**Kick-off: CO2 incubator for cell culture**

Cell biology and clinical labs need a floor-standing incubator that keeps flasks, dishes and well plates at 37 °C, 5 % CO2 and at least 90 % relative humidity, day and night, in rooms from 18 °C. Their losses come from contamination, dried-out dishes and an atmosphere that is lost whenever someone looks inside. This is a premium product: reliability and easy cleaning come before cost, but cost still counts. We plan 1,500 a year.

**Use**
- At least 180 litres of chamber.
- Two shelves, each carrying 8 kg of vessels, with positions no more than 80 mm apart. Shelves and water container come out without tools.
- At least 2 litres of water for humidity, with room to carry it without spilling.
- Users can look at the cultures, and draw an air sample, without opening the chamber to the room.
- Overnight, in 12 hours at most, the chamber sterilises itself without chemicals, with shelves and sensors in place.
- Inside surfaces are wiped with 70 % ethanol.
- The door opens with one hand and no more than 30 N at the handle. Closed, it withstands a 120 N pull there.

**Place**
- It passes an 820 mm doorway, stands no more than 900 mm deep with its handle, and is no more than 1,200 mm high. Cord and hoses are not counted.
- No more than 200 kg empty, for our customers' lifting trolleys.

**Connections**
- 230 V single phase, no more than 8 A, since the outlet circuit is shared.
- CO2 at up to 2 bar through a 6 mm hose.
- A potential-free contact for the building's alarm, and an RJ45 network socket.

Processes and suppliers are open. Please come back with a layout, the reasons for it, and an honest list of what it doesn't yet meet.

**Design reasoning**

**What the brief comes down to**

Three states size the incubator: months at 37 °C in saturated air, an overnight hot cycle, and a user at the door. The mechanical loads are small: 78 N on a shelf and 120 N at the handle. Heat, water and cleaning decide most of the design.

**1. Sterilise with dry heat at 180 °C**

Ultraviolet light leaves shadows under shelves. Moist heat at 90 °C leaves water to remove afterwards. I choose dry air at 180 °C: 2 h up, 2 h held and 6 h down, 10 h as an estimate. Everything in the chamber must therefore bear 180 °C, so it is mostly stainless steel, glass and silicone, with PEEK and FKM at the latch.

**2. Heat the chamber from outside, with moving air**

- A water jacket is steady, but filling the 30 mm gap round this chamber takes about 60 L. It must be drained before every move to keep within the mass limit, and it boils in the hot cycle.
- A fan inside the chamber evens the temperature, but dries open dishes and has to be cleaned.
- An air jacket does neither. A fan at the back drives air down, forward over the heaters, up at the front and back over the chamber.

Two 700 W tubular heaters, 8.5 mm thick and 2,600 mm long, give 700 W / (π × 0.85 × 260 cm²) = 1.0 W/cm². With 30 W for the fan and about 110 W for the 24 V supply, the cabinet draws 1,540 W / 230 V = 6.7 A.

**3. One drawn chamber, with its shelf supports pressed in**

A folded and welded box with a loose rack costs less in tooling, but has seams in its corners and a rack full of crevices. I draw the chamber from 1 mm sheet: 560 × 750 × 500 mm with R90 corners, about 205 L. Embossed beads give eight levels 70 mm apart. Short beads above them stop a drawn shelf from tipping.

The shelf is 1 mm perforated sheet with folded edges. Its front lip, counted alone, carries half the load: 39 N × 556 / 8 = 2,700 N·mm on 15 mm³, or 180 MPa, against a yield of about 210 MPa.

**4. Let the hot chamber grow backward**

From 20 to 180 °C the chamber grows 500 × 17×10⁻⁶ × 160 = 1.4 mm in depth. Bolted hard at the back, it would push its front flange off its seat. Four springs on the rear posts, about 30 N each, draw the flange onto the front frame instead, and the ceramic spacers slide in the bulkhead. The glass door's seal then stays where it was.

**5. Two doors, one of them glass**

A window in a single insulated door also shows the cultures, but at 180 °C it needs insulation of its own that can be seen through. I put a 5 mm toughened pane inside an insulated door. The gasket's lip is 11 mm high when free, and the pane closes at 8 mm, so the lip follows it over 3 mm. A quarter-turn bolt runs up a ramp to press it there. A silicone plug in the middle takes a sampling needle. A 60 W heating mat in the outer door keeps the glass free of dew.

**6. Give surplus moisture one place to condense**

Without a coldest spot, water settles on walls and glass. The water pan has a separate basin in its centre, and an 80 mm fan blows room air under the floor just there. The outer basin holds 2.7 L at 25 mm depth, 9 mm below the rim.

**7. Mix the gas as it enters**

A normally closed valve and a filter with a restrictor pass 2.7 L/min. In the nozzle's 1 mm throat that is 45,000 mm³/s / 0.785 mm² = 57 m/s, enough to draw chamber air in through side holes. A sensor in the door's foot stops the gas when the outer door is open.

**8. Lock an 895 mm door at two points with one lever**

A single latch at mid-height leaves the corners more than 400 mm from any hold, where the gasket can push them open. A 45° lever turns a disc with a 15.5 mm crank radius. Two rods move 2 × 15.5 × sin 22.5° = 11.9 mm, and their cones draw the door in by up to 3 mm.

A sprung ball holds the lever locked. Freeing it takes 35 N × tan 54.3° = 49 N at 24 mm radius, or 9.5 N at the grip, 123 mm out. With friction, rods and gasket I expect about 19 N.

**9. Keep the electrics in a cool bay behind the insulation**

Supply, relays, control board and gas valve sit on a bulkhead that is reached by taking off the rear cover. A second sensing element in the temperature probe, read by its own processor, drops a safety relay, and a 220 °C cut-out backs both. Cord gland, gas inlet, alarm socket and fuse sit in a recessed panel below; the network socket is beside it.

**How the pieces are made at 1,500 a year**

- **Housing, and the outer door's shell and frame:** mostly 1.5 mm galvanised steel, laser-cut, folded, welded and powder-coated. The inside radius of their bends is one sheet thickness. Jacket sheets are 1 mm and uncoated.
- **Chamber:** three draws, each followed by an anneal, then embossing and electropolishing. This needs large radii, and low beads with sloped walls.
- **Water pan and basin:** drawn from 0.8 mm 304 and welded together.
- **Pane:** cut, ground and drilled before it is toughened, since it can't be drilled afterwards.
- **Glass hinge leaves:** sawn from an aluminium extrusion, because one section forms jaw and barrel.
- **Lock eyes, hinge forks, latch bolt:** laser-cut 304, tumbled.
- **Spindle, rods, nozzle, ports, the bushes of lock and latch:** turned.
- **Lever, knob, keeper, controller housing, dial, keys:** injection-moulded, with draft and cored bosses.
- **Insulation:** 14 slabs routed from rigid ceramic fibre board.
- **Bought:** heaters, fans, sensors, valve, filter, supply, relays, display, gasket profiles, feet, ball plunger and mains switch.

**Order of assembly**

1. Weld ports and posts into the chamber.
2. Weld and coat the housing; fit feet, lock eyes and hinge lugs.
3. From behind, insert side, floor and roof slabs, jacket with heaters, rear slab and bulkhead; the cooling air's riser goes in from the front, after the jacket.
4. From the front, slide in the chamber with its gasket; from behind, add spacers, springs and screws.
5. Fit elbows, sensors, nozzle and the jacket's fan unit.
6. Add pan and shelves, then hang the glass door, set it in its forks' wide holes, and fit the keeper.
7. Build the outer door with controller and lock, hang it, and close it with the heated liner.
8. Wire the rear bay, fit the connection panel with its cord, close the back, test the earth and calibrate.

**Check against the brief**

- **180 L:** met, about 205 L.
- **Doorway, depth, height:** met. 742 mm wide over the door's pads (820 allowed), 817 mm from lever to rear hood (900), 1,070 mm high (1,200).
- **200 kg:** to be weighed. The 132 kg in my specification holds only with rock wool; with fibre board I estimate 165 kg. That is the price of rigid slabs that can be routed and glued.
- **Shelf positions, removal without tools:** met, 70 mm apart where 80 is the limit; shelves and pan only lie in place.
- **8 kg a shelf:** to be tested, sag included. The lip bears an evenly spread load by itself, but vessels crowded in the middle would double its stress to 360 MPa, past yield. Before release the lip needs a second fold along its lower edge, or a sum that counts the sheet behind it and stays below yield.
- **2 L of water:** met while the pan stands. Tilted by 4° to come out, 2 L rise from 19 to 32 mm at the back, under a 34 mm wall; carrying is to be tested. A pan filled to 2.7 L would spill at that tilt, so it needs a fill mark at 2 L, which isn't in the model yet.
- **Looking and sampling with the chamber closed:** met, through the glass door and its needle plug.
- **37 °C, 5 % CO2, 90 % humidity from an 18 °C room:** to be tested.
- **Sterilising in 12 h:** 10 h estimated, to be tested with shelves and sensors in place. The CO2 sensor is rated for 180 °C and no more, so the control's overshoot has to be worked out.
- **70 % ethanol:** met by the materials. Chlorine bleach must be forbidden, since it pits 304.
- **30 N at the handle:** 19 N estimated, to be tested. The ball's track must be greased: at a friction of about 0.3 the ball would jam.
- **120 N pull:** to be tested on the whole door. A rod sees about 60 N × 24 mm / 50 mm³ = 29 MPa.
- **8 A:** met, 6.7 A.
- **Gas, alarm, network:** met, by a 6 mm push-in inlet, a restrictor in the gas filter sized for 2 bar, a changeover contact on a three-pole socket and an RJ45 socket.
- **Cost:** not costed.

One weakness remains for service: the heaters can be changed only with the chamber drawn out. A way to take them out from behind is still to be worked out.

design.py (build123d, millimetres) builds the pieces and their assembly, and ends with product, the parts list, where each made piece names the folder of its shop programs. Its other words: bodies: what moves as one, the first standing still; joins: how the copies of a body hold; joints: a tree, each at 0 in the pose drawn; stops: copies that meet at the end of a range; loops: pins that close a linkage; followers: pushed along until they touch; springs: their two ends; order: each copy with the way it comes from, and how far; show: about six seconds of the product at work; along: threaded on before the wire is fixed; carries: the load of its use; yearly: how many are made in a year; spec: the ratings, loads, sizes and flows of such a product; turn: leaves its place by turning; harnesses: wires and cables with their ends, holds and runs, cut to length. Part 1 of 4:

FILE: design.py
"""CO2 incubator, 210 L: air-jacketed chamber, glass door, heated outer door with a two-point lock."""
from itertools import pairwise
from math import atan2, cos, degrees, radians, sin, sqrt, tan

from build123d import *


# Places on upright faces are (x, v): v is the height over the chamber's middle. The cabinet's face is y = 0.
# Housing
W, H, D = 740, 1070, 632
ZC = 626  # middle of the chamber
T, THIN = 1.5, 1  # sheet; inside bend radii are one thickness
RELIEF = 2 * THIN + 0.3  # flanges of thin sheet end this far from a corner
BASE_Z, SILL_Z, DECK_Z, PLINTH_Z = 22, 48, 156, 165
SEAM_X, LIP, RIM = 305, 12, 24  # front frame's half width, its welding lips, rims of roof and deck
REAR_X, WINDOW_X = 338, 307  # half widths of the rear opening and of the window below it
FOOT_XS, FOOT_YS, FOOT_HOLE = (-320, 320), (-20, 560), 12.5  # the front feet stand under the plinth
FEET = [(x, y) for x in FOOT_XS for y in FOOT_YS]
MEMBER_T, MEMBER_W, MEMBER_H = 2, 40, 20  # cross members over the feet
RIVETS = [(x, -440) for x in (-287, 287)]
SPARE_SCREWS = [(-329, v) for v in (-268, 268)]
PILOT, CLEAR, CLINCH = 3.2, 4.5, 5.4  # holes for ST4.2 threads, for their shanks and M4, for M4 clinch nuts
COVER_V, COVER_H = -11, 906
COVER_SIDE = [(x, 176 * k) for x in (-359, 359) for k in range(-2, 3)]
COVER_XS, COVER_TOP, COVER_FOOT = (-346, -173, 0, 173, 346), 430, -455
COVER_SCREWS = COVER_SIDE + [(x, v) for x in COVER_XS for v in (COVER_TOP, COVER_FOOT)]
HOOD_W, HOOD_H, HOOD_D = 198, 224, 45
HOOD_SCREWS = [(x, v) for x in (-112, 112) for v in (-86, 86)]
SLOT, SLOT_PITCH, SLOT_V, COVER_WINDOW = (75, 7), (83, 18), 401, (302, -356)
HOOD_FLANGE, HOOD_SLOTS, HOOD_SLOT_W, HOOD_PITCH = 21, [(-56, 58), (0, 36), (56, 58)], 6, 13.4  # slots: middle and length
NETWORK, NETWORK_CUT = (346, -554), (17, 17)
OUTLET_Y, RAIL_L, RAIL_W, DECK_HOLE, DOOR_HOLE, VENT_HOLE = 130, 800, 51, 20, 10, 12  # air outlet, rails and grommets' holes

# Connection panel
PANEL_Y, PANEL_H, PANEL_X, WING_D, TONGUE_X, TONGUE_W, SILL_LAP = 612, 105, 272, 17, 240, 20, 14
SWITCH_CUT, GRILLE, GRILLE_PITCH = (28.5, 22), 5, 7
FUSE, SWITCH, GLAND, ALARM, INLET = (190, -505), (190, -549), (138, -549), (95, -549), (-138, -503)
FAN, FAN_BORE, PANEL_SCREW = (-14, -536), 77, (-14, -483)
PANEL_EARTH, PANEL_BOND = (104, -505), (132, -500)  # the cord's earth has a stud of its own
FAN_SCREWS = [(FAN[0] + a, FAN[1] + b) for a in (-35.75, 35.75) for b in (-35.75, 35.75)]  # 80 mm fan

# Inside the mains switch: in each pole a sprung plunger tips a see-saw blade
ROCKER_Z, ROCKER_TILT, ROCKER_HEEL, WELL_W, SWITCH_ROOM, SWITCH_FLOOR = 1.1, 8, (12.5, -2), 20.3, 16, -15
POLE_YS, TAB_X, TAB_T, TAB_W, TAB_END = (-5.5, 5.5), 5, 0.8, 6.3, -26
BLADE_Z, BLADE_TILT, BLADE_T, BLADE_W, BLADE_WAIST = -12.5, 12, 0.6, 5, 3.8
PUSHER_D, PUSHER_L, PUSHER_SLEEVE = 3, 4.5, 10.5
CLICK_COIL, CLICK_WIRE, CLICK_FREE = 2.8, 0.4, 9.5
PUSHER_REACH = ((ROCKER_Z - BLADE_Z) * cos(radians(BLADE_TILT)) - BLADE_T - PUSHER_D / 2) / cos(radians(ROCKER_TILT + BLADE_TILT))
CLICK_L = PUSHER_REACH - PUSHER_L

# Chamber, shelves and pan
CW, CH, CD, CR = 560, 750, 500, 90
MOUTH_Y, FLANGE, MOUTH_GAP = -3.5, 24, 4
BACK_Y = MOUTH_Y + CD
LEVELS = [-256 + 70 * k for k in range(8)]  # tops of the shelf beads
BEAD_YS, BEAD_L, BEAD_D, BEAD_H, TILT_STOP_Y, TILT_STOP_L = (78, 234, 390), 110, 9, 28, 156, 34
LEDGE_FALL, BEAD_SLOPE, BEAD_WALL = 10, 24, 0.75  # the annealed wall is stretched by a third
SHELF_W, SHELF_D, SHELF_H, SHELF_Y, SHELF_LEVELS, SHELF_LEAD = 556, 455, 10, 25, (0, 4), (25, 5)
SHELF_BACK, PERF_D, PERF_X, PERF_PITCH, PERF_ROW = 17, 14, 34, 28, 21  # perforations stand in staggered rows beside a plain strip
PAN_W, PAN_D, PAN_H, PAN_R, PAN_RIM, PAN_Y = 354, 360, 34, 20, 18, 235
BASIN_R, BASIN_H, BASIN_RIM, DRAWN, PAN_MARK, MARK_D = 78, 46, 15.5, 0.8, (0, -PAN_D / 2 - 11), 8
PAN_BOSS_XS, BOSS_R, BOSS_H, BOSS_SLOPE, PAN_TILT, BASIN_HOLE = (-140, 140), 13, 5, 35, 4, 140
FLOOR_Z = ZC - CH / 2
NOZZLE, PROBE, SENSOR, SPARE_PORT = (0, 335), (0, 134), (38, 335), (0, 269)
VENT, DRAIN_Y = (-100, -335), 589  # pressure equalising port, and where its hose leaves the base
SMALL_PORTS, LARGE_PORTS = [NOZZLE, PROBE, VENT], [SENSOR, SPARE_PORT]
SMALL_D, SMALL_SPIGOT, SMALL_L, LARGE_D, LARGE_SPIGOT, LARGE_BORE, LARGE_L, SPIGOT_L = 20, 16, 88, 50, 45, 42, 78, 3
PORT_Y, CHAMBER_HOLES = BACK_Y + THIN - SPIGOT_L, [(SMALL_PORTS, SMALL_SPIGOT + 0.2), (LARGE_PORTS, LARGE_SPIGOT + 0.2)]
NOZZLE_D, NOZZLE_L, SHANK_L, PORT_THREAD = 13, 24, 8, 11
THROAT, CROSS_Z, PORT_PLAY = (1, 3), 6, 4
SEAT_L, LEAD_IN, LARGE_RELIEF = 14, 5, 45  # the sensor's O-ring has a short seat, behind which the sensor may lean
CLIPS = [(0, 221), (0, 159), (44, 196), (44, 91)]
POSTS = [(x, v) for x in (-230, 230) for v in (-325, 325)]

# Air jacket and what the bulkhead carries
JW, JH, JACKET_Y, JACKET_BACK, BULK_Y = 624, 814, 28, 536, 575
MAT_Y, MAT_END, SIDE_MAT_T, SIDE_MAT_H, ROOF_MAT_T = LIP + 1, 566, 50, 455, 35
BAFFLE_Y, BAFFLE_TOP, BAFFLE_LIP, BAFFLE_EYE, DIVIDE_V, AIR_GUIDE_L = 509, 100, 10, 100, -262, 320
AIR_GUIDE_Y = BAFFLE_Y - BAFFLE_LIP - AIR_GUIDE_L / 2 - 1
MOTOR_WAY, MOTOR_PLATE, SHAFT_L, SHAFT_HOLE = 160, 190, 45, 10  # the fan comes out backward with its motor
MOTOR_FEET, PLATE_SCREWS = [(-44, 0), (44, 0)], [(x, v) for x in (-87, 87) for v in (-60, 60)]
SPACER_D, SPACER_L = 16, 60  # they slide in the bulkhead, so that the chamber grows backward
BULK_W, BULK_H, BULK_V, BULK_FACE = 672, 860, -13, BULK_Y + T
BULK_SCREWS = [(x, v) for x in (-327, 327) for v in (-330, 0, 330)]
SPRING_D, SPRING_WIRE, SPRING_L = 22, 1.6, JACKET_BACK + SPACER_L - BULK_FACE  # they draw the chamber's flange onto the front frame
HEATERS, CUT_OUT = [(-262, -392), (262, -392)], (20, -340)
HEATER_L, HEATER_PITCH, HEATER_LOOPS, HEATER_STRAP = 450, 34, (45, 410), 300
HEATER_LEGS = [(x + a, v) for x, v in HEATERS for a in (-20, 20)]
CUT_OUT_SCREWS = [(CUT_OUT[0], CUT_OUT[1] + b) for b in (-12, 12)]
RISER_D, RISER_WALL, RISER_GAP, DUCT_W, DUCT_Z, DUCT_END = 120, 3, 16, 130, 44.5, 583.5
SUPPLY, SAFETY_RELAY, RELAY, BOARD = (255, -130), (160, -220), (85, -205), (220, 130)
RELAY_HOLES, SINK_H, SINK_L, SINK_HOLES = [(0, -23.8), (0, 23.8)], 25, 90, [(-31, 0), (31, 0)]
BOARD_W, BOARD_H, BOARD_UP, PCB = 150, 100, 8, 1.6
BOARD_HOLES = [(a, b) for a in (-69, 69) for b in (-44, 44)]
SUPPLY_HOLES = [(-42, -58), (42, 58)]
VALVE, FILTER, BULK_EARTH, DECK_EARTH = (INLET[0], -150), (INLET[0], 170), (200, -335), (130, 605)
JACKET_EARTH, COVER_EARTH, TAG_T, TAG_ARM, TAG_H = (-290, -260), (-262, -120), 0.8, 14, 20
BOARD_SCREWS = [(BOARD[0] + a, BOARD[1] + b) for a, b in BOARD_HOLES]
SUPPLY_SCREWS = [(SUPPLY[0] + a, SUPPLY[1] - b) for a, b in SUPPLY_HOLES]
GAS_HOLES = [(-24, 0), (24, 0)]
UNIT_SCREWS = [(x + a, v + b) for (x, v), feet in ((SAFETY_RELAY, RELAY_HOLES), (RELAY, SINK_HOLES), (VALVE, GAS_HOLES), (FILTER, GAS_HOLES)) for a, b in feet]
SENSOR_SCREWS = [(SENSOR[0], SENSOR[1] + b) for b in (-32, 32)]
GROMMET_Y, GROMMET_XS = 597, (170, 50, INLET[0], 315)  # mains, signals, gas, door cable
MOUNTS = {"mains": (170, -400, 0), "supply": (200, -285, 0), "motor": (30, -150, 0), "relay 1": (135, -300, 90), "relay 2": (62, -300, 90),
          "heater": (-150, -300, 90), "loads 1": (-10, -420, 90), "loads 2": (-70, -360, 0), "loads 3": (-70, -200, 0), "loads 4": (-110, -90, 0),
          "loads 5": (-110, 70, 0), "loads 6": (40, 108, 270), "control": (160, -120, 180), "control top": (178, 20, 180), "24 V": (195, -130, 0),
          "24 V top": (240, 10, 0), "door tie": (305, -270, 0), "door top": (305, 10, 0), "sensors": (90, 200, 270)}  # cable saddles: place and turn
BASE_TIES, DOOR_TIES, DOOR_TIE_Y = {"rear": (270, 440), "front": (240, 160)}, {"hinge": 220, "corner": -180}, -62

# Glass door
PANE_LAP, PANE_T, PANE_Y, PANE_HOLE = 30.5, 5, -8, 10
PIN_X, PIN_Y, PIN_BORE, LEAF_L, LEAF_H, LEAF_VS = 315.5, -10.5, 4.1, 41, 53, (-224, 224)
BARREL, FORK_ENDS, FORK_SCREW, PIN_GROOVE = 4.5, (-LEAF_H / 2 - 2.5, LEAF_H / 2 + 3), 9, 58.7
CROSS_PIN, SLEEVE_HOLE = 18.5, 7  # a pin in each leaf carries the pane, through a soft sleeve
PANE_PINS = [(PIN_X - CROSS_PIN, v) for v in LEAF_VS]
KNOB_X, KNOB_D, BOLT_Y, BOLT_T, BOLT_L, BOLT_W, KNOB_TURN, KNOB_STOP = -273, 47, -15, 2, 53, 17, 90, 15
KEEPER_X, KEEPER_VS, KNOB_KEY, KEY_L = -329, (-17, 17), (12.5, 9), 1.8
KNOB_H, BOLT_R, PLATE_L, PLATE_R, PLATE_T, KEEPER_FOOT, STOP_D = 26, 21.5, 34, 27, 2, (21, 48), 5
INSERT_D, INSERT_L, KEEPER_H, KEEPER_LEAD = 6, 8, 22, 4.2
WAVE_H = 0.9
LATCH_BUSH = (6.1, 9.8, 1.5, 13, 1.9)  # bore, diameter, length, flange and its thickness; an O-ring fills the rest of the pane's hole
FORK_SCREWS = [(PIN_X + FORK_SCREW, v + b) for v in LEAF_VS for b in (-15, 15)]
KEEPER_SCREWS = [(KEEPER_X, v) for v in KEEPER_VS]
FACE_NUTS = FORK_SCREWS + KEEPER_SCREWS + SPARE_SCREWS

# Outer door, as it stands when shut
DOOR_H, DOOR_V, DOOR_Y, INNER_Y = 895, -3.5, -82, -22
SKIN_Y = DOOR_Y + T
HINGE_X, HINGE_Y, DOOR_OPEN, DOOR_MOST = 353, -37, 90, 130
LUG_V, LUG_W, LUG_T, EYE_T, EYE_L = 415, 22, 6, 3, 48
EYE_SCREW, LUG_SCREWS, EYE_FOOT, LUG_FOOT, LUG_HEEL = 14, (21, 36), 23, 100, 43  # from the lug's middle
SEAL_W, SEAL_H, SEAL_R, SEAL_GAP = 720, 872, 100, 40
LINER_STUDS = [(x, v) for x in (-340, 340) for v in (-200, 200)] + [(x, v) for x in (-150, 150) for v in (-416, 416)]
BUFFER_W, PAD_Y, PAD_VS = 20, -72, (-370, 370)  # the shut door stops with buffers on the lock eyes, the open one with pads
LINER_FLOAT = 6.5  # the liner grows between PTFE washers, in wide holes of the frame
DOOR_MAT_XS, LOCK_MAT_XS, DOOR_MAT_H, DOOR_MAT_T, LOCK_MAT_T = (-195, 318), (-318, -196), 788, 56, 44
CUP_POCKETS, HEATER_LEAD = [(130, 4), (76, 25)], (-235, 300)
DOOR_SENSOR, SENSOR_GAP, SENSOR_L = (-301, -71), 2, 30  # it looks down at the plinth
BRACKET_T, BRACKET_W, BRACKET_LEG, BRACKET_SCREW = 4, 22, 24, 16
GUIDE_V, CARRIER_V = 387, {1: 409.5, -1: 411}  # outer faces of the brackets' webs; the door rests on the lower hinge
GUIDE_FOOT = LUG_V - GUIDE_V + BUFFER_W / 2
LOCK_X, LEVER_TURN, CRANK = -346, 45, 15.5  # crank and rods
ROD_D, ROD_Y, ROD_L, ROD_TAIL, ROD_CONE, ROD_TIP = 8, -38, 417.5, 6, 6, 2
BRIDGE_Y, BRIDGE_T, DISC_Y, DISC_T, DISC_R = -43, 3, -33.7, 5, 20
STOP_X, STOP_W, FINGER = 22.5, 16, (26.5, 10)  # the lock's stop
DETENT, DETENT_GAP, DETENT_HOLE, BALL_OUT = Vector(24, 0).rotate(Axis.Z, 85), 0.3, 6.5, 2.5  # a sprung ball drops into the locked disc
BALL_D, PLUNGER_DEPTH, DETENT_COIL, DETENT_WIRE, DETENT_FREE = 8, 18, 7.8, 1.1, 16.6  # the plunger's ball, bore and spring
DETENT_L = PLUNGER_DEPTH + DETENT_GAP - BALL_D / 2 - sqrt(BALL_D ** 2 - (DETENT_COIL - 2 * DETENT_WIRE) ** 2) / 2
SPINDLE_D, SQUARE, LEVER_Y, SOCKET = 13.9, 10, DOOR_Y - 2.1, 20
SPINDLE_L = DISC_Y - LEVER_Y
SPINDLE_Z, SPINDLE_TAP, SPINDLE_DRILL = (0.2 - DISC_T, SPINDLE_L + SOCKET - 0.2), 10, 14
LOCK_BUSH, BRIDGE_BUSH = (14, 16.8, 4, 22, 1.2), (14, 16.8, 4, 18.8, DISC_Y - BRIDGE_Y)  # the wave washer draws both flanges onto the door
LEVER_W, LEVER_H, LEVER_ARM, LEVER_GRIP, GRIP_H, CAP_H = 24, 51, 38, 123, 14, 4
BRIDGE_SPAN, BRIDGE_L, BRIDGE_W, LOCK_HOLE, HINGE_HOLE, GUIDE_HOLE, FRAME_LIP, FRAME_LAP = 44, 62, 38, 17, 10, 8.5, 12, 40
EYE_HOLE, EYE_SLOT = (13, 20), (30, 8)
DOOR_PLUG, CUP_LINE = (-352, 430), [(0, 25), (31, 25), (35, 4), (58, 4), (64, 0), (69, 0)]
FRAME_SCREWS = [(x, s * v) for s in (1, -1) for x, v in ((LOCK_X, GUIDE_V + BRACKET_SCREW), (HINGE_X, CARRIER_V[s] - BRACKET_SCREW))]

# Controller; its places are measured from the door's upper left corner
CORNER, POD_L, POD_H, WALL, DECK_UP = (-369, 442), 312, 42, 2.5, 30
SCREEN, SCREEN_W, SCREEN_H, DIAL, DIAL_D = (79, -66), 112, 76, (79, -171), 48
KEYS, KEY_D, HEADER_V = [(SCREEN[0] + 32 * k, -124) for k in (-1, 0, 1)], 15, 39
BUZZER, PLUG_WINDOW = (DIAL[0] + 17, DIAL[1] + 4), (76, 40)
POD_BOSSES = [(11, -80), (240, -20), (20, -235)]
PCB_BOSSES = [(24, -15), (134, -15), (24, -124), (134, -124), (60, -186)]
PCB_OUTLINE = [(17, -9), (17, -196), (88, -196), (141, -143), (141, -9)]

UP, DOWN = (Align.CENTER, Align.CENTER, Align.MIN), (Align.CENTER, Align.CENTER, Align.MAX)
CUT = Mode.SUBTRACT


# ---------------------------------------------------------------- shared features
def holes(places, d, depth=200):
    with Locations(*places):
        Cylinder(d / 2, 2 * depth, mode=CUT)


def block(x0, x1, y0, y1, z0, z1, mode=Mode.ADD):
    with Locations(((x0 + x1) / 2, (y0 + y1) / 2, (z0 + z1) / 2)):
        Box(abs(x1 - x0), abs(y1 - y0), abs(z1 - z0), mode=mode)


def rounds(*steps, at=(0, 0), mode=Mode.ADD):
    """Cylinders along z: (diameter, from, to)."""
    for d, z0, z1 in steps:
        with Locations((*at, z0)):
            Cylinder(d / 2, z1 - z0, align=UP, mode=mode)


def tie_slots(places):
    """For a cable tie round a bundle that runs along y"""
    with Locations(*places), GridLocations(8, 0, 2, 1):
        Box(4, 8, 6, mode=CUT)


def hexagon(af, z0, z1):
    with BuildPart() as part:
        with BuildSketch(Plane.XY.offset(z0)):
            RegularPolygon(af / 2, 6, major_radius=False)
        extrude(amount=z1 - z0)
    return part.part


def outline(points):
    """A polygon; a third number rounds that corner."""
    with BuildSketch() as sketch:
        with BuildLine():
            Polyline(*[p[:2] for p in points], close=True)
        make_face()
        for x, y, r in (p for p in points if len(p) == 3):
            fillet(sketch.vertices().sort_by_distance((x, y, 0))[0], r)
    return sketch.sketch


def strip(points, t, r=None):
    """Section of bent sheet: the metal lies left of the line through the points; r is the inside radius."""
    r, line = r or t, [Vector(p) for p in points]
    left = [(b - a).normalized().rotate(Axis.Z, 90) for a, b in pairwise(line)]
    near, far = [], []
    for p, a, b in zip(line, left[:1] + left, left + left[-1:]):
        q, turn = p + (a + b) * (t / (1 + a.dot(b))), round(a.cross(b).Z, 6)
        near.append((p.X, p.Y, r + t * (turn > 0))[:3 if turn else 2])
        far.append((q.X, q.Y, r + t * (turn < 0))[:3 if turn else 2])
    return outline(near + far[::-1])


def folded(points, t, width, r=None):
    """A bracket: its section lies in y and z, its width along x."""
    with BuildPart() as part:
        with BuildSketch(Plane.YZ):
            add(strip(points, t, r))
        extrude(amount=width / 2, both=True)
    return part.part


def tray(w, d, t, heights):
    """A plate on z = 0 with flanges at -y, +x, +y, -x (0: none), by its outside sizes; the corners stay open."""
    inset = [2 * t + 0.3 if h else 0 for h in heights]
    with BuildPart() as part:
        for turn, size, across, (a, b, c, e) in ((0, d, w, (0, 2, 3, 1)), (90, w, d, (1, 3, 0, 2))):
            line = [(-size / 2, heights[a])] * bool(heights[a]) + [(-size / 2, 0), (size / 2, 0)] + [(size / 2, heights[b])] * bool(heights[b])
            if len(line) > 2:
                add(Rot(0, 0, turn) * Pos((inset[c] - inset[e]) / 2, 0) * folded(line, t, across - inset[c] - inset[e]))
    return part.part


def turned(section):
    with BuildPart() as part:
        with BuildSketch(Plane.XZ):
            add(section)
        revolve(axis=Axis.Z)
    return part.part


def ring(section, w, h, r):
    """A section (x outward, y up) run round a rounded rectangle."""
    with BuildPart() as part:
        for turn, (a, b) in zip((0, 90, 180, 270), ((w, h), (h, w)) * 2):
            side = Rot(0, 0, turn) * Pos(a / 2, b / 2 - r)
            face = (side * Rot(90, 0, 0) * section).face()
            extrude(face, amount=b - 2 * r, dir=Vector(0, -1).rotate(Axis.Z, turn))
            revolve(face, Axis((side * Pos(-r, 0)).position, (0, 0, 1)), 90)
    return part.part


def drawn(w, h, r, depth, rim, t, punch_r, die_r=4):
    """A deep-drawn box by its inside sizes: the flange's top is z = 0, the bottom lies below."""
    with BuildPart() as part:
        for grow, mode in ((t, Mode.ADD), (0, CUT)):
            with BuildPart(mode=mode) as form:
                with BuildSketch():
                    RectangleRounded(w + 2 * grow, h + 2 * grow, r + grow)
                extrude(amount=-depth - grow)
                fillet(form.edges().group_by(Axis.Z)[0], punch_r + grow)
                with BuildSketch(Plane.XY.offset(-grow)):
                    RectangleRounded(w + 2 * rim, h + 2 * rim, r + rim)
                extrude(amount=2 * t)
                under = form.faces().filter_by(Plane.XY).sort_by(Axis.Z)[1]
                fillet(under.inner_wires()[0].edges(), die_r + t - grow)
    return part.part


def double_d(d, flats):
    with BuildSketch() as sketch:
        Circle(d / 2)
        Rectangle(d, flats, mode=Mode.INTERSECT)
    return sketch.sketch


def front(x, y, v, turn=0):
    """A place on an upright face, with the piece's z toward the user."""
    return Pos(x, y, ZC + v) * Rot(90, 0, 0) * Rot(0, 0, turn)


def rear(x, y, v, turn=0):
    """The same with the piece's z toward the wall, and its y down."""
    return Pos(x, y, ZC + v) * Rot(-90, 0, 0) * Rot(0, 0, turn)


# ---------------------------------------------------------------- housing
def make_side(s):
    """s is 1 for the right side and -1 for the left."""
    def mine(places, y):
        return [Pos(0, 0, -ZC) * front(abs(x), y, v) for x, v in places if x * s > 0]
    lug_x, lug_t, screws = (HINGE_X, LUG_T, LUG_SCREWS) if s > 0 else (-LOCK_X, EYE_T, [EYE_SCREW])
    with BuildPart() as part:
        with BuildSketch(Plane.XY.offset(BASE_Z - ZC)):
            add(strip([(SEAM_X, LIP), (SEAM_X, 0), (W / 2, 0), (W / 2, D), (WINDOW_X, D)], T))
        extrude(amount=H - BASE_Z)
        block(0, REAR_X, D - 5, D, DECK_Z - ZC, H, CUT)
        holes(mine(FACE_NUTS, 0), CLINCH, 3)
        holes(mine(COVER_SCREWS, D), PILOT, 3)
        for e in (1, -1):  # slots for the lugs and their bends
            block(lug_x - LUG_W / 2 - 0.3, lug_x + LUG_W / 2 + 0.3, -1, 2, e * (LUG_V + lug_t / 2 + 0.3), e * (LUG_V - 1.9 * lug_t), CUT)
            holes(mine([(s * lug_x, e * (LUG_V - b)) for b in screws], 0), 5.5, 3)
        if s > 0:
            with Locations(*mine([NETWORK], D)):
                Box(*NETWORK_CUT, 6, mode=CUT)
    return part.part if s > 0 else part.part.mirror(Plane.YZ)


def floor_tray(front_h, rear_h, rear_x):
    """Base, deck and roof lie between the sides; their rear flange is flush with the sides' flanges."""
    with BuildPart() as part:
        add(Pos(0, (D + T) / 2) * tray(W - 2 * T, D - T, T, (front_h, RIM, rear_h, RIM)))
        for s in (1, -1):
            block(s * (SEAM_X - 3), s * (SEAM_X + 3), 0, LIP + 1, 0, 50, CUT)
            block(s * (rear_x - 0.5), s * W, D - 4 * T, D, 0, 50, CUT)
    return part.part


def make_base():
    with BuildPart() as part:
        add(floor_tray(RIM, SILL_Z - BASE_Z, WINDOW_X))
        holes([(x, FOOT_YS[1]) for x in FOOT_XS], FOOT_HOLE)
        holes([(VENT[0], DRAIN_Y)], VENT_HOLE)
        tie_slots(BASE_TIES.values())
        with BuildSketch():  # outlet of the cooling air
            with Locations((0, OUTLET_Y)), GridLocations(*SLOT_PITCH, 3, 4):
                Rectangle(*SLOT)
        extrude(amount=T, mode=CUT)
    return part.part


def make_cross_member():
    half = MEMBER_W / 2
    with BuildPart() as part:
        add(folded([(-half, MEMBER_H), (-half, 0), (half, 0), (half, MEMBER_H)], MEMBER_T, W - 6 * T - 1))
        holes([(x, 0) for x in FOOT_XS], FOOT_HOLE)
    return part.part


def make_deck():
    with BuildPart() as part:
        add(floor_tray(40, RIM, REAR_X))
        holes([Pos(0, 0, -DECK_Z) * front(x, 0, v) for x, v in RIVETS], 4.4, 4)
        holes([Pos(0, 0, -DECK_Z) * front(x, D, COVER_FOOT) for x in COVER_XS[1:-1]], PILOT, 3)
        holes([(0, PAN_Y)], RISER_D - 2 * RISER_WALL)
        holes([(x, GROMMET_Y) for x in GROMMET_XS], DECK_HOLE)
        holes([(VENT[0], GROMMET_Y)], VENT_HOLE)
        holes([DECK_EARTH], 4)
    return part.part


def make_roof():
    with BuildPart() as part:
        add(floor_tray(RIM, RIM, REAR_X))
        holes([Location((x, D, H - ZC - COVER_TOP), (90, 0, 0)) for x in COVER_XS[1:-1]], PILOT, 3)
    return part.part


def make_front_frame():
    with BuildPart() as part:
        add(Pos(0, (H + PLINTH_Z) / 2 - ZC) * Rot(0, 180, 0) * tray(2 * SEAM_X, H - PLINTH_Z, T, (0, LIP, 0, LIP)))
        with BuildSketch():
            RectangleRounded(CW + 2 * MOUTH_GAP, CH + 2 * MOUTH_GAP, CR + MOUTH_GAP)
        extrude(amount=-T, mode=CUT)
        holes(RIVETS, 4.2)
    return part.part


def make_plinth():
    with BuildPart() as part:
        add(tray(W, PLINTH_Z - BASE_Z, T, [-DOOR_Y] * 4))
        holes([Location((HINGE_X, (BASE_Z - PLINTH_Z) / 2, HINGE_Y - DOOR_Y), (90, 0, 0))], DOOR_HOLE, 3)  # door cable
        holes([Location((x, (PLINTH_Z - BASE_Z) / 2, FOOT_YS[0] - DOOR_Y), (90, 0, 0)) for x in FOOT_XS], FOOT_HOLE, 3)
    return part.part


def make_sill():
    with BuildPart() as part:
        add(folded([(D - T - PANEL_Y, 0), (-SILL_LAP, 0), (-SILL_LAP, BASE_Z + T - SILL_Z)], T, 2 * WINDOW_X - 1))
        with Locations((-TONGUE_X, -T / 2), (TONGUE_X, -T / 2)):
            Box(TONGUE_W + 0.6, T + 0.5, 4, mode=CUT)
    return part.part


def make_panel_lug():
    drop = DECK_Z - ZC - PANEL_SCREW[1]
    with BuildPart() as part:
        add(folded([(0, -drop - 7), (0, 0), (-20, 0)], T, 30))
        holes([Location((0, 0, -drop), (90, 0, 0))], PILOT, 3)
    return part.part


def make_rail():  # carries the bulkhead
    with BuildPart() as part:
        add(folded([(0, RIM), (0, 0), (RAIL_W, 0)], T, RAIL_L))
        holes([(v, W / 2 - T - x) for x, v in BULK_SCREWS if x > 0], PILOT)
    return part.part


def make_duct():  # leads the cooling air from the fan's gasket to the rear half of the riser
    length = DUCT_END - PAN_Y
    with BuildPart() as part:
        add(Pos(0, length / 2) * tray(DUCT_W, length, THIN, [DECK_Z - DUCT_Z] * 4))
        holes([Pos(0, 0, -DUCT_Z) * front(FAN[0], length, FAN[1])], FAN_BORE - 2, 3)
    return part.part


def make_connection_panel():
    def face(*places):
        return [Pos(0, 0, -SILL_Z) * front(x, 0, v) for x, v in places]
    with BuildPart() as part:
        with BuildSketch():
            add(strip([(2 - WINDOW_X, WING_D), (-PANEL_X, -T), (PANEL_X, -T), (WINDOW_X - 2, WING_D)], T))
        extrude(amount=PANEL_H)
        for x in (-TONGUE_X, TONGUE_X):  # tongues that stand in the sill
            block(x - TONGUE_W / 2, x + TONGUE_W / 2, -T, 0, -2.5, 0)
        for places, d in (([GLAND], 16.2), ([FUSE, ALARM, INLET], 12.2), ([PANEL_EARTH, PANEL_BOND], 4), ([PANEL_SCREW], CLEAR), (FAN_SCREWS, 5.2)):
            holes(face(*places), d, 3)
        with Locations(*face(SWITCH)):
            Box(*SWITCH_CUT, 6, mode=CUT)
        with Locations(*face(*[(FAN[0] + GRILLE_PITCH * i, FAN[1] + GRILLE_PITCH * k) for i in range(-5, 6) for k in range(-4, 5) if abs(i * k) < 20])):
            Box(GRILLE, GRILLE, 6, mode=CUT)
    return part.part


def make_rear_cover():
    with BuildPart() as part:
        with BuildSketch():
            with Locations((0, COVER_V)):
                Rectangle(W - 4, COVER_H)
                with Locations((0, SLOT_V), (0, -SLOT_V)), GridLocations(*SLOT_PITCH, 7, 4):
                    Rectangle(*SLOT, mode=CUT)
            Rectangle(HOOD_W - 20, HOOD_H - 20, mode=CUT)
            with Locations(COVER_WINDOW):
                Rectangle(10, 10, mode=CUT)
        extrude(amount=THIN)
        holes(COVER_SCREWS, CLEAR)
        holes(HOOD_SCREWS, PILOT)
        holes([COVER_EARTH], 4)
    return part.part


def make_motor_hood():
    half = [(HOOD_W / 2, 0), (HOOD_W / 2, HOOD_D - THIN), (HOOD_W / 2 + HOOD_FLANGE, HOOD_D - THIN)]
    with BuildPart() as part:
        add(Rot(0, 0, 90) * folded([(-x, z) for x, z in half[::-1]] + half, THIN, HOOD_H - 2 * RELIEF))
        add(tray(HOOD_W - 2 * RELIEF, HOOD_H, THIN, (HOOD_D - 1, 0, HOOD_D - 1, 0)))
        with BuildSketch():
            for x, length in HOOD_SLOTS:
                with Locations((x, 0)), GridLocations(0, HOOD_PITCH, 1, 16):
                    Rectangle(length, HOOD_SLOT_W)
        extrude(amount=THIN, mode=CUT)
        holes(HOOD_SCREWS, CLEAR)
    return part.part


# ---------------------------------------------------------------- air jacket
def port_holes(large):
    holes(SMALL_PORTS, SMALL_D + PORT_PLAY)
    holes(large, LARGE_D + PORT_PLAY)


def make_jacket_half(floor):
    with BuildPart() as part:
        add(tray(JW, JACKET_BACK - JACKET_Y, THIN, (0, JH / 2, 0, JH / 2)))
        if floor:
            holes([(0, PAN_Y - (JACKET_BACK + JACKET_Y) / 2)], RISER_D)
    return part.part


def jacket_end():
    return tray(JW - 2 * THIN, JH - 2 * THIN, THIN, [LIP] * 4)


def make_jacket_back():
    with BuildPart() as part:
        add(jacket_end())
        port_holes(LARGE_PORTS)
        for places, d in ((POSTS, 7), (HEATER_LEGS, 14.5), (CUT_OUT_SCREWS, 2.2)):
            holes(places, d)
        Box(MOTOR_WAY, MOTOR_WAY, 6, mode=CUT)
    return part.part


def make_jacket_front():
    with BuildPart() as part:
        add(jacket_end())
        with BuildSketch():
            RectangleRounded(CW + 4, CH + 4, CR + 2)
        extrude(amount=THIN, mode=CUT)
    return part.part


def make_baffle():
    """The fan draws air through the eye and drives it down, forward over the heaters under the air guides, up at the front, and back over the chamber."""
    wide, tall = JW - 8, BAFFLE_TOP - DIVIDE_V - RELIEF - THIN
    deep, edge = JACKET_BACK - THIN - BAFFLE_Y, -DIVIDE_V - THIN
    with BuildPart() as part:
        add(Pos(0, tall / 2 - BAFFLE_TOP) * tray(wide, tall, THIN, (deep, deep, 0, deep)))
        add(folded([(0, 0), (edge, 0), (edge, -BAFFLE_LIP)], THIN, wide - 2 * RELIEF))
        holes([(0, 0)], BAFFLE_EYE)
    return part.part


def make_air_guide():
    with BuildPart() as part:
        add(folded([(0, RIM), (0, 0), ((JW - CW) / 2 - 2 * THIN - 1.5, 0)], THIN, AIR_GUIDE_L))
    return part.part


def make_motor_plate():
    with BuildPart() as part:
        with BuildSketch():
            RectangleRounded(MOTOR_PLATE, MOTOR_PLATE, 6)
        extrude(amount=T)
        for places, d in ((PLATE_SCREWS, CLEAR), (MOTOR_FEET, PILOT), ([(0, 0)], SHAFT_HOLE)):
            holes(places, d)
    return part.part


def make_motor_cap():
    """It closes the jacket behind the fan, and hangs on the motor plate by two narrow legs."""
    side, deep = MOTOR_WAY - 4, BULK_FACE - JACKET_BACK
    half = [(side / 2, 0), (side / 2, deep), (side / 2 - 15, deep)]
    with BuildPart() as part:
        Box(side, side - 2 * RELIEF, THIN, align=UP)
        add(folded([(-v, z) for v, z in half[::-1]] + half, THIN, 20))
        holes([(0, 0)], SHAFT_HOLE)
    return part.part


def make_bulkhead():
    with BuildPart() as part:
        add(Pos(0, BULK_V) * Rot(0, 180, 0) * tray(BULK_W, BULK_H, T, (10, 0, 10, 0)))
        port_holes([SENSOR])  # the spare port stays blind, to keep fingers out of the mains bay
        for places, d in ((POSTS, SPACER_D + 1.5), (BULK_SCREWS, CLEAR), (UNIT_SCREWS + SENSOR_SCREWS + PLATE_SCREWS, PILOT), (BOARD_SCREWS, 4.2),
                          (SUPPLY_SCREWS, 2.3), ([BULK_EARTH, JACKET_EARTH], 4), ([CUT_OUT], LARGE_D + 1), ([m[:2] for m in MOUNTS.values()], 4.8)):
            holes(places, d)
        with Locations(*HEATERS):
            Box(76, 36, 6, mode=CUT)
        Box(MOTOR_WAY, MOTOR_WAY, 6, mode=CUT)
    return part.part


SINK_HALF = [(3.5, 19), (3.5, 2), (6, 2), (6, 19), (13, 19), (13, 2), (15.5, 2), (15.5, 19), (22, 19), (22, 0), (37, 0), (37, 2), (25, 2), (25, SINK_H)]
SINK_SECTION = SINK_HALF + [(-x, z) for x, z in SINK_HALF[::-1]]


def make_heat_sink():
    """Its fins stand upright, toward the bulkhead at y = 0."""
    with BuildPart() as part:
        with BuildSketch():
            add(outline(SINK_SECTION))
        extrude(amount=SINK_L / 2, both=True)
        for places, d in ((SINK_HOLES, CLEAR), (RELAY_HOLES, 4)):  # M4
            holes([Location((x, 0, z), (90, 0, 0)) for x, z in places], d)
    return part.part


def make_post_spring():
    return make_tube(SPRING_D, SPRING_D - 2 * SPRING_WIRE, SPRING_L)


def make_fan_wheel():
    with BuildPart() as part:
        Box(56, 56, THIN, align=UP)
        with PolarLocations(0, 4):
            add(Pos(51, 0) * folded([(-24, 0), (0, 0), (0, 18)], THIN, 42))
            block(0, 30, -24, -4, 0, THIN)
        with BuildSketch():
            add(double_d(6.7, 5.2))
        extrude(amount=THIN, mode=CUT)
    return part.part


def make_riser():
    """Cooling air rises behind the web, sweeps the chamber's floor under the centre basin, and sinks in front."""
    tall, r = FLOOR_Z - DECK_Z - T, RISER_D / 2  # the chamber presses it down by 1
    with BuildPart() as part:
        Cone(r, r - 0.9, tall, align=UP)
        Cone(r - RISER_WALL, r - RISER_WALL - 0.9, tall, align=UP, mode=CUT)
        with BuildSketch(Plane.YZ):
            Polygon((-1, 0), (1, 0), (1.7, tall - RISER_GAP), (-1.7, tall - RISER_GAP), align=None)
        extrude(amount=r - 2, both=True)
    return part.part


# ---------------------------------------------------------------- chamber
def bead(length, hollow):
    """A bead on the right wall, or the hollow behind it. The shelf's edge lies on its ledge at y = 0; the round ends lead it on."""
    fall, slope, inset = radians(LEDGE_FALL), radians(BEAD_SLOPE), BEAD_WALL * hollow
    with BuildPart() as part:
        for depth in (-THIN * hollow, BEAD_D - inset):
            top = ((CW - SHELF_W) / 2 - depth) * tan(fall) - inset / cos(fall)
            foot = depth / tan(slope) - BEAD_H + inset / sin(slope)
            with BuildSketch(Plane.YZ.offset(-depth)):
                with Locations(((top + foot) / 2, 0)):
                    SlotOverall(length - 2 * depth - 2.8 * inset, top - foot, rotation=90)
        loft(ruled=True)
        fillet(part.edges().group_by(Axis.X)[0], 3 - inset)
    return part.part


def boss(skin, play=0):
    """A blunt cone that is pressed into a sheet; skin moves it to the sheet's other face, and play makes it taller."""
    slope, tall = radians(BOSS_SLOPE), BOSS_H + play
    foot = BOSS_R + skin * tan(slope / 2) + play / tan(slope)
    return turned(outline([(0, skin), (foot, skin), (foot - tall / tan(slope), tall + skin, 4 + skin), (0, tall + skin)]))


def chamber_form(rim=FLANGE):
    return drawn(CW, CH, CR, CD, rim, THIN, 14)


def make_chamber_blank():
    with BuildPart() as part:
        add(chamber_form())
        for places, d in CHAMBER_HOLES:
            holes(places, d, 2 * CD)
    return part.part


def make_chamber():
    def walls(v, y):
        return [Pos(s * CW / 2, v, MOUTH_Y - y) * Rot(0, 90 - 90 * s, 0) for s in (1, -1)]
    ledges = [place for v in LEVELS for y in BEAD_YS for place in walls(v, y)]
    stops = [place * Rot(180, 0, 0) for v in LEVELS for place in walls(v + SHELF_H + 3, TILT_STOP_Y)]  # keep a drawn shelf from tipping
    bosses = [Pos(x, -CH / 2, MOUTH_Y - PAN_Y) * Rot(-90, 0, 0) for x in PAN_BOSS_XS]  # locate the pan
    with BuildPart() as part:
        add(make_chamber_blank())
        for hollow, mode in ((0, Mode.ADD), (1, CUT)):
            for places, form in ((ledges, bead(BEAD_L, hollow)), (stops, bead(TILT_STOP_L, hollow)), (bosses, boss(-THIN * hollow))):
                with Locations(*places):
                    add(form, mode=mode)
    return part.part


def make_chamber_gasket():
    """A channel that is pushed on the flange; its rear leg is the thermal break, and seals with a rib.
    The long lip is drawn bent: free, it stands 11 high, so that it follows the pane over 3."""
    section = [(9, 0), (24, 0), (25, -0.4), (26, 0), (30, 0, 1), (30, 5.5, 1.5), (12.5, 5.5), (6, 8.7, 8), (0, 9.2), (0, 7.9), (5.4, 7.2, 6), (8.3, 5.5),
               (0.3, 5.5), (0.3, 3.5), (27.5, 3.5), (27.5, 2.5), (9, 2.5)]
    return ring(outline(section), CW, CH, CR)


def make_small_port():
    with BuildPart() as part:
        rounds((SMALL_SPIGOT, 0, SPIGOT_L), (SMALL_D, SPIGOT_L, SMALL_L))
        rounds((9, 0, SMALL_L), (10, 0, PORT_THREAD), (10, SMALL_L - PORT_THREAD, SMALL_L), mode=CUT)  # M10 x 1 at both ends
    return part.part


def make_large_port():
    with BuildPart() as part:
        rounds((LARGE_SPIGOT, 0, SPIGOT_L), (LARGE_D, SPIGOT_L, LARGE_L))
        holes([(0, 0)], LARGE_BORE)
        with Locations((0, 0, SEAT_L)):
            Cone(LARGE_BORE / 2, LARGE_RELIEF / 2, LEAD_IN, align=UP, mode=CUT)
        rounds((LARGE_RELIEF, SEAT_L + LEAD_IN, LARGE_L), mode=CUT)
    return part.part


def make_nozzle():
    """Venturi: the jet from the 1 mm throat draws chamber air through the cross hole."""
    with BuildPart() as part:
        rounds((10, -SHANK_L, -2), (8.4, -2, 0), (NOZZLE_D, 0, NOZZLE_L))  # M10 x 1 and its relief
        chamfer(part.edges().group_by(Axis.Z)[0] + part.edges().group_by(Axis.Z)[-1], 0.7)
        rounds((4, -SHANK_L, THROAT[0]), (1, *THROAT), (5, THROAT[1], NOZZLE_L), mode=CUT)
        holes([Location((0, 0, CROSS_Z), (90, 0, 0))], 3)
    return part.part


def make_probe_clip():
    with BuildPart() as part:
        add(folded([(-12, 0), (-2, 0), (2, 4), (12, 4)], DRAWN, 24))
        with BuildSketch():  # tongue
            add(outline([(-8, -12), (-4, -16, 2), (4, -16, 2), (8, -12)]))
        extrude(amount=DRAWN)
    return part.part


def make_shelf():
    """Top face at z = 0; sides and front are folded down, the back up."""
    rows = [(s * (PERF_X + PERF_PITCH * (i + k % 2 / 2)), PERF_ROW * (k - 9.5)) for s in (1, -1) for k in range(20) for i in range(9 - k % 2)]
    with BuildPart() as part:
        add(Rot(0, 180, 0) * tray(SHELF_W, SHELF_D - 2 * RELIEF, THIN, (0, SHELF_H, 0, SHELF_H)))
        add(folded([(SHELF_D / 2 - THIN, SHELF_BACK), (SHELF_D / 2 - THIN, 0), (-SHELF_D / 2, 0), (-SHELF_D / 2, 0.5 - SHELF_H)], THIN, SHELF_W - 2 * RELIEF))
        for s in (1, -1):  # the back passes between the tilt stops
            block(s * (CW / 2 - BEAD_D - 2), s * CW, SHELF_D / 2 - 4, SHELF_D, -20, 20, CUT)
        with BuildSketch(Plane.YZ):  # the sides ride up on the beads
            with Locations((SHELF_D / 2, -SHELF_H)):
                Polygon((-SHELF_LEAD[0], 0), (0, 0), (0, SHELF_LEAD[1]), align=None)
        extrude(amount=SHELF_W, both=True, mode=CUT)
        holes(rows, PERF_D, 2)
    return part.part


def pan_form(rim=PAN_RIM):
    with BuildPart() as part:
        add(drawn(PAN_W, PAN_D, PAN_R, PAN_H, rim, DRAWN, 6))
        for form, mode in ((boss(DRAWN, 0.4), Mode.ADD), (boss(0, 0.4), CUT)):  # dimples that sit on the chamber's bosses
            with Locations(*[(x, 0, -PAN_H - DRAWN) for x in PAN_BOSS_XS]):
                add(form, mode=mode)
    return part.part


def make_water_pan():
    with BuildPart() as part:
        add(pan_form())
        holes([PAN_MARK], MARK_D)  # marks the front
    return part.part


def basin_form(rim=BASIN_RIM):
    top, skirt = BASIN_H - DRAWN, BASIN_H - 13
    return turned(strip([(0, 0), (BASIN_R - 2, 0), (BASIN_R, top), (BASIN_R + 9, top), (BASIN_R + 11, skirt), (BASIN_R + rim, skirt)], DRAWN, 3.5))


def make_centre_basin():
    """Its floor is the pan's own: the narrow foot is melted into one seam all round, which leaves no crevice."""
    with BuildPart() as part:
        add(basin_form())
        holes([(0, 0)], BASIN_HOLE)
    return part.part


# ---------------------------------------------------------------- glass door
def make_pane():  # toughened after drilling
    with BuildPart() as part:
        with BuildSketch():
            RectangleRounded(CW + 2 * PANE_LAP, CH + 2 * PANE_LAP, CR + PANE_LAP)
        extrude(amount=PANE_T)
        holes([(0, 0), (KNOB_X, 0)], PANE_HOLE)
        holes(PANE_PINS, SLEEVE_HOLE)
    return part.part


JAW = PANE_T / 2 + 0.5  # with the silicone's bond line, which two ridges set
LEAF_SECTION = [(BARREL, -7.5, 7), (BARREL, BARREL, 4), (-23, BARREL), (-23, JAW), (-BARREL, JAW), (-BARREL, -PANE_T / 2), (-9, -PANE_T / 2), (-9, -JAW),
                (3 - LEAF_L, -JAW), (3 - LEAF_L, -PANE_T / 2), (-LEAF_L, -PANE_T / 2), (-LEAF_L, -7.5, 1)]


def make_hinge_leaf():
    with BuildPart() as part:
        with BuildSketch():
            add(outline(LEAF_SECTION))
        extrude(amount=LEAF_H / 2, both=True)
        holes([(0, 0)], PIN_BORE)
        holes([Location((-CROSS_PIN, BARREL, 0), (90, 0, 0))], 3, 10.2)
    return part.part


def make_hinge_fork():
    """Its screws stand beside the leaf, in wide holes by which the door is set."""
    (low, high), tall = FORK_ENDS, BARREL - PIN_Y
    with BuildPart() as part:
        add(folded([(low, tall), (low, 0), (high, 0), (high, tall)], 2, 2 * BARREL))
        fillet(part.edges().filter_by(Axis.Y).group_by(Axis.Z)[-1], BARREL - 0.3)
        with BuildSketch():
            add(outline([(0, -21), (FORK_SCREW + 5.5, -21, 3), (FORK_SCREW + 5.5, 21, 3), (0, 21)]))
        extrude(amount=2)
        holes([Location((0, 0, -PIN_Y), (90, 0, 0))], PIN_BORE)
        holes([(FORK_SCREW, v - LEAF_VS[0]) for _, v in FORK_SCREWS[:2]], 5)
    return part.part


def make_latch_plate():
    with BuildPart() as part:
        with BuildSketch():
            add(outline([(-PLATE_L, -PLATE_R, 2), *[(PLATE_R - 1, v, PLATE_R - 1) for v in (-PLATE_R, PLATE_R)], (-PLATE_L, PLATE_R, 2)]))
        extrude(amount=PLATE_T)
        holes([(0, 0)], 6.2)
        holes([(KNOB_STOP, 0)], STOP_D)
    return part.part


def make_latch_bolt():
    with BuildPart() as part:
        with BuildSketch():
            Circle(BOLT_R)
            with Locations((-BOLT_L / 2, 0)):
                RectangleRounded(BOLT_L, BOLT_W, 1.5)
            add(double_d(*[size + 0.2 for size in KNOB_KEY]), mode=CUT)
            SlotArc(Edge.make_circle(KNOB_STOP, start_angle=0.4, end_angle=KNOB_TURN - 0.4), STOP_D + 0.3, mode=CUT)
        extrude(amount=BOLT_T)
    return part.part

def make_knob():
    with BuildPart() as part:
        for wall, mode in ((0, Mode.ADD), (WALL, CUT)):
            with BuildPart(mode=mode):
                Cone(KNOB_D / 2 - wall, KNOB_D / 2 - wall - 1.3, KNOB_H - wall, align=UP)
                with BuildSketch(Plane.XZ):  # finger hollows beside the bar
                    add(outline([(9 - wall, 14 - wall, 3 + wall), (30, 14 - wall), (30, 30), (6.5 - wall, 30)]))
                    mirror(about=Plane.YZ)
                extrude(amount=KNOB_D, both=True, mode=CUT)
        Cone(KNOB_KEY[0] / 2, KNOB_KEY[0] / 2 + 0.3, KNOB_H - 2, align=UP)
        with BuildSketch():  # the boss keys into the bolt
            add(double_d(*KNOB_KEY))
        extrude(amount=-KEY_L)
        rounds((INSERT_D, -KEY_L, INSERT_L - KEY_L), mode=CUT)  # moulded over a knurled M5 insert
        with Locations((0, 0, INSERT_L - KEY_L)):
            Cone(2.5, 2.3, KNOB_H - WALL - INSERT_L + KEY_L, align=UP, mode=CUT)
    return part.part


def keeper_bevel(top):
    """The keeper's outer edge is cut back, to stay clear of the door's liner."""
    split(bisect_by=Plane((-0.5, 0, top), z_dir=(-1, 0, 1)), keep=Keep.BOTTOM)


def keeper_pocket():
    """The bolt's room under the keeper's roof, with the ramp at its mouth."""
    roof, low = BOLT_T - BOLT_Y, -BOLT_W / 2
    with BuildPart() as part:
        with BuildSketch():
            add(outline([(-5.5, low - 0.25), (9.5, low - 0.25), (9.5, 11), (-5.5, 11)]))
        extrude(amount=roof + KEEPER_LEAD, taper=1)
        with BuildSketch(Plane.YZ):
            add(outline([(-20, roof), (-2, roof), (11, roof + KEEPER_LEAD), (11, 30), (-20, 30)]))
        extrude(amount=20, both=True, mode=CUT)
        keeper_bevel(KEEPER_H - 1.4 * WALL)
    return part.part


def make_keeper():
    with BuildPart() as part:
        with BuildSketch():
            with Locations((1.5, 0)):
                RectangleRounded(*KEEPER_FOOT, 2)
        extrude(amount=WALL, taper=1)
        with BuildSketch():
            add(outline([(-8.5, -11.5, 2), (8.5, -11.5), (8.5, 10), (-8.5, 10, 2)]))
        extrude(amount=KEEPER_H, taper=1)
        keeper_bevel(KEEPER_H)
        add(keeper_pocket(), mode=CUT)
        holes([(0, v) for v in KEEPER_VS], CLEAR)
    return part.part


def make_bush(bore, d, length, flange_d, flange_t):
    with BuildPart() as part:
        rounds((flange_d, 0, flange_t), (d, -length, 0))
        chamfer(part.edges().sort_by(Axis.Z)[0], 0.3)
        holes([(0, 0)], bore)
    return part.part


def make_sampling_plug():
    """A needle goes through its septum."""
    return turned(outline([(0, 0.5), (2, 0.5), (2.2, 2), (8.8, 2, 1), (9, 0), (5.3, 0), (5.3, -PANE_T), (6, -PANE_T), (4.5, -PANE_T - 2),
                           (2.7, -PANE_T - 2), (2.5, -1), (0, -1)]))


def make_port_plug():
    return turned(outline([(0, 5), (28.5, 5, 2), (29, 0), (21.7, 0), (20.9, -18), (17, -18), (16.5, 0, 1), (0, 0)]))


# ---------------------------------------------------------------- outer door
def lug(t, reach, foot, screws, d):
    """An angle that stands out through the cabinet's face and is screwed behind it."""
    with BuildPart() as part:
        add(folded([(-foot, -T - t), (t / 2, -T - t), (t / 2, reach)], t, LUG_W, 1.4 * t))
        holes([(0, -b) for b in screws], d)
    return part.part


def make_lock_eye():
    with BuildPart() as part:
        add(lug(EYE_T, EYE_L, EYE_FOOT, [EYE_SCREW], 5.5))
        fillet(part.edges().filter_by(Axis.Y).group_by(Axis.Z)[-1], 3)
        with BuildSketch(Plane.XZ):
            with Locations((0, (ROD_D + 0.1 - EYE_HOLE[1]) / 2 - ROD_Y)):
                RectangleRounded(*EYE_HOLE, 2)
        extrude(amount=EYE_T, both=True, mode=CUT)
    return part.part


def make_hinge_lug(s):  # s is 1 for the upper one; the wide heel takes the twist when the door meets its stop
    with BuildPart() as part:
        add(lug(LUG_T, LUG_W / 2 - HINGE_Y, LUG_FOOT, LUG_SCREWS, 5))  # M5
        fillet(part.edges().filter_by(Axis.Y).group_by(Axis.Z)[-1], 10.5)
        block(-s * LUG_HEEL, -s * LUG_W / 2, -LUG_FOOT, -LUG_SCREWS[1], -T - LUG_T, -T)
        holes([Location((0, 0, -HINGE_Y), (90, 0, 0))], 6, LUG_T)  # M6
    return part.part


def lug_slots(z0, z1):
    for s in (1, -1):
        block(HINGE_X - 13, W, s * (LUG_V - 5), s * (LUG_V + 5), z0, z1, CUT)


def make_door_shell():
    """Outer face at z = 0."""
    with BuildPart() as part:
        add(Pos(0, DOOR_V) * Rot(0, 180, 0) * tray(W, DOOR_H, T, [INNER_Y - DOOR_Y] * 4))
        lug_slots(-70, -13)
        holes([(LOCK_X, 0)], LOCK_HOLE)
        holes([Location((HINGE_X, DOOR_V - DOOR_H / 2, DOOR_Y - HINGE_Y), (90, 0, 0))], DOOR_HOLE, 3)  # cable
        holes([Location((DOOR_SENSOR[0], DOOR_V - DOOR_H / 2, DOOR_Y - DOOR_SENSOR[1]), (90, 0, 0))], 8.3, 3)
        tie_slots([Location((x, DOOR_V - DOOR_H / 2, DOOR_Y - DOOR_TIE_Y), (90, 0, 90)) for x in DOOR_TIES.values()])
        with Locations(CORNER):
            holes(POD_BOSSES, 5.3)
            with Locations(SCREEN):  # way to the board's plugs
                Box(*PLUG_WINDOW, 6, mode=CUT)
    return part.part


def make_door_frame():
    """Inner face at z = 0."""
    with BuildPart() as part:
        add(Pos(0, DOOR_V) * tray(W - 2 * T - 2, DOOR_H - 2 * T - 2, T, [FRAME_LIP] * 4))
        with BuildSketch():
            RectangleRounded(SEAL_W - 2 * FRAME_LAP, SEAL_H - 2 * FRAME_LAP, SEAL_R - FRAME_LAP)
            with Locations((LOCK_X, LUG_V), (LOCK_X, -LUG_V)):
                Rectangle(*EYE_SLOT)
            with Locations((KNOB_X, 0)):
                Circle(CUP_LINE[-1][0] + 2)
        extrude(amount=T, mode=CUT)
        lug_slots(-1, 13)
        block(-W, LOCK_X, -DISC_R - 10, DISC_R + 10, FRAME_LIP / 2, FRAME_LIP, CUT)  # room for the lock's disc
        block(HINGE_X - 12, W, -H, -LUG_V - 20, FRAME_LIP / 2, FRAME_LIP, CUT)  # room for the cable's grommet
        holes(LINER_STUDS, LINER_FLOAT)
        holes(FRAME_SCREWS, 5.5)
        holes([DOOR_PLUG], 10)
    return part.part


def make_door_bracket(hole, y, foot=BRACKET_LEG):  # guides a rod or carries a hinge bush, and takes a screw of the frame
    depth = INNER_Y - T - SKIN_Y
    with BuildPart() as part:
        add(folded([(foot, depth), (0, depth), (0, 0), (BRACKET_LEG, 0)], BRACKET_T, BRACKET_W))
        holes([Location((0, 0, INNER_Y - T - y), (90, 0, 0))], hole, 4)
        holes([(0, BRACKET_SCREW)], 4, 4)  # M4
    return part.part


def make_door_liner():
    with BuildPart() as part:
        with BuildSketch():
            RectangleRounded(SEAL_W - 4, SEAL_H - 4, SEAL_R - 2)
        extrude(amount=THIN)
        holes([(KNOB_X, 0)], 2 * CUP_LINE[-1][0] - 10)
        holes(LINER_STUDS, 4)
    return part.part


def make_knob_cup():
    return turned(strip(CUP_LINE, DRAWN, 5))


def make_door_gasket():
    """A channel on the liner's edge, with a tall ribbed lip toward the cabinet; the gap at the bottom lets vapour out."""
    section = [(-7.5, 0), (0, 0), (0, 3.5), (0.6, 4.3), (0, 5.1), (0, 9, 3), (-4, 12), (-5, 16), (-4.3, 17.2), (-5.5, 17.6), (-6, 20, 3), (-11.5, 24.5),
               (-12.5, 23.1), (-7.6, 19, 4), (-5.7, 11), (-2, 8.2), (-2, 4), (-14, 4), (-21, 2.8), (-21, 2), (-2, 2), (-2, 1), (-7.5, 1)]
    with BuildPart() as part:
        add(ring(outline(section), SEAL_W, SEAL_H, SEAL_R))
        block(-SEAL_GAP / 2, SEAL_GAP / 2, 0, SEAL_H, -1, 30, CUT)
    return part.part
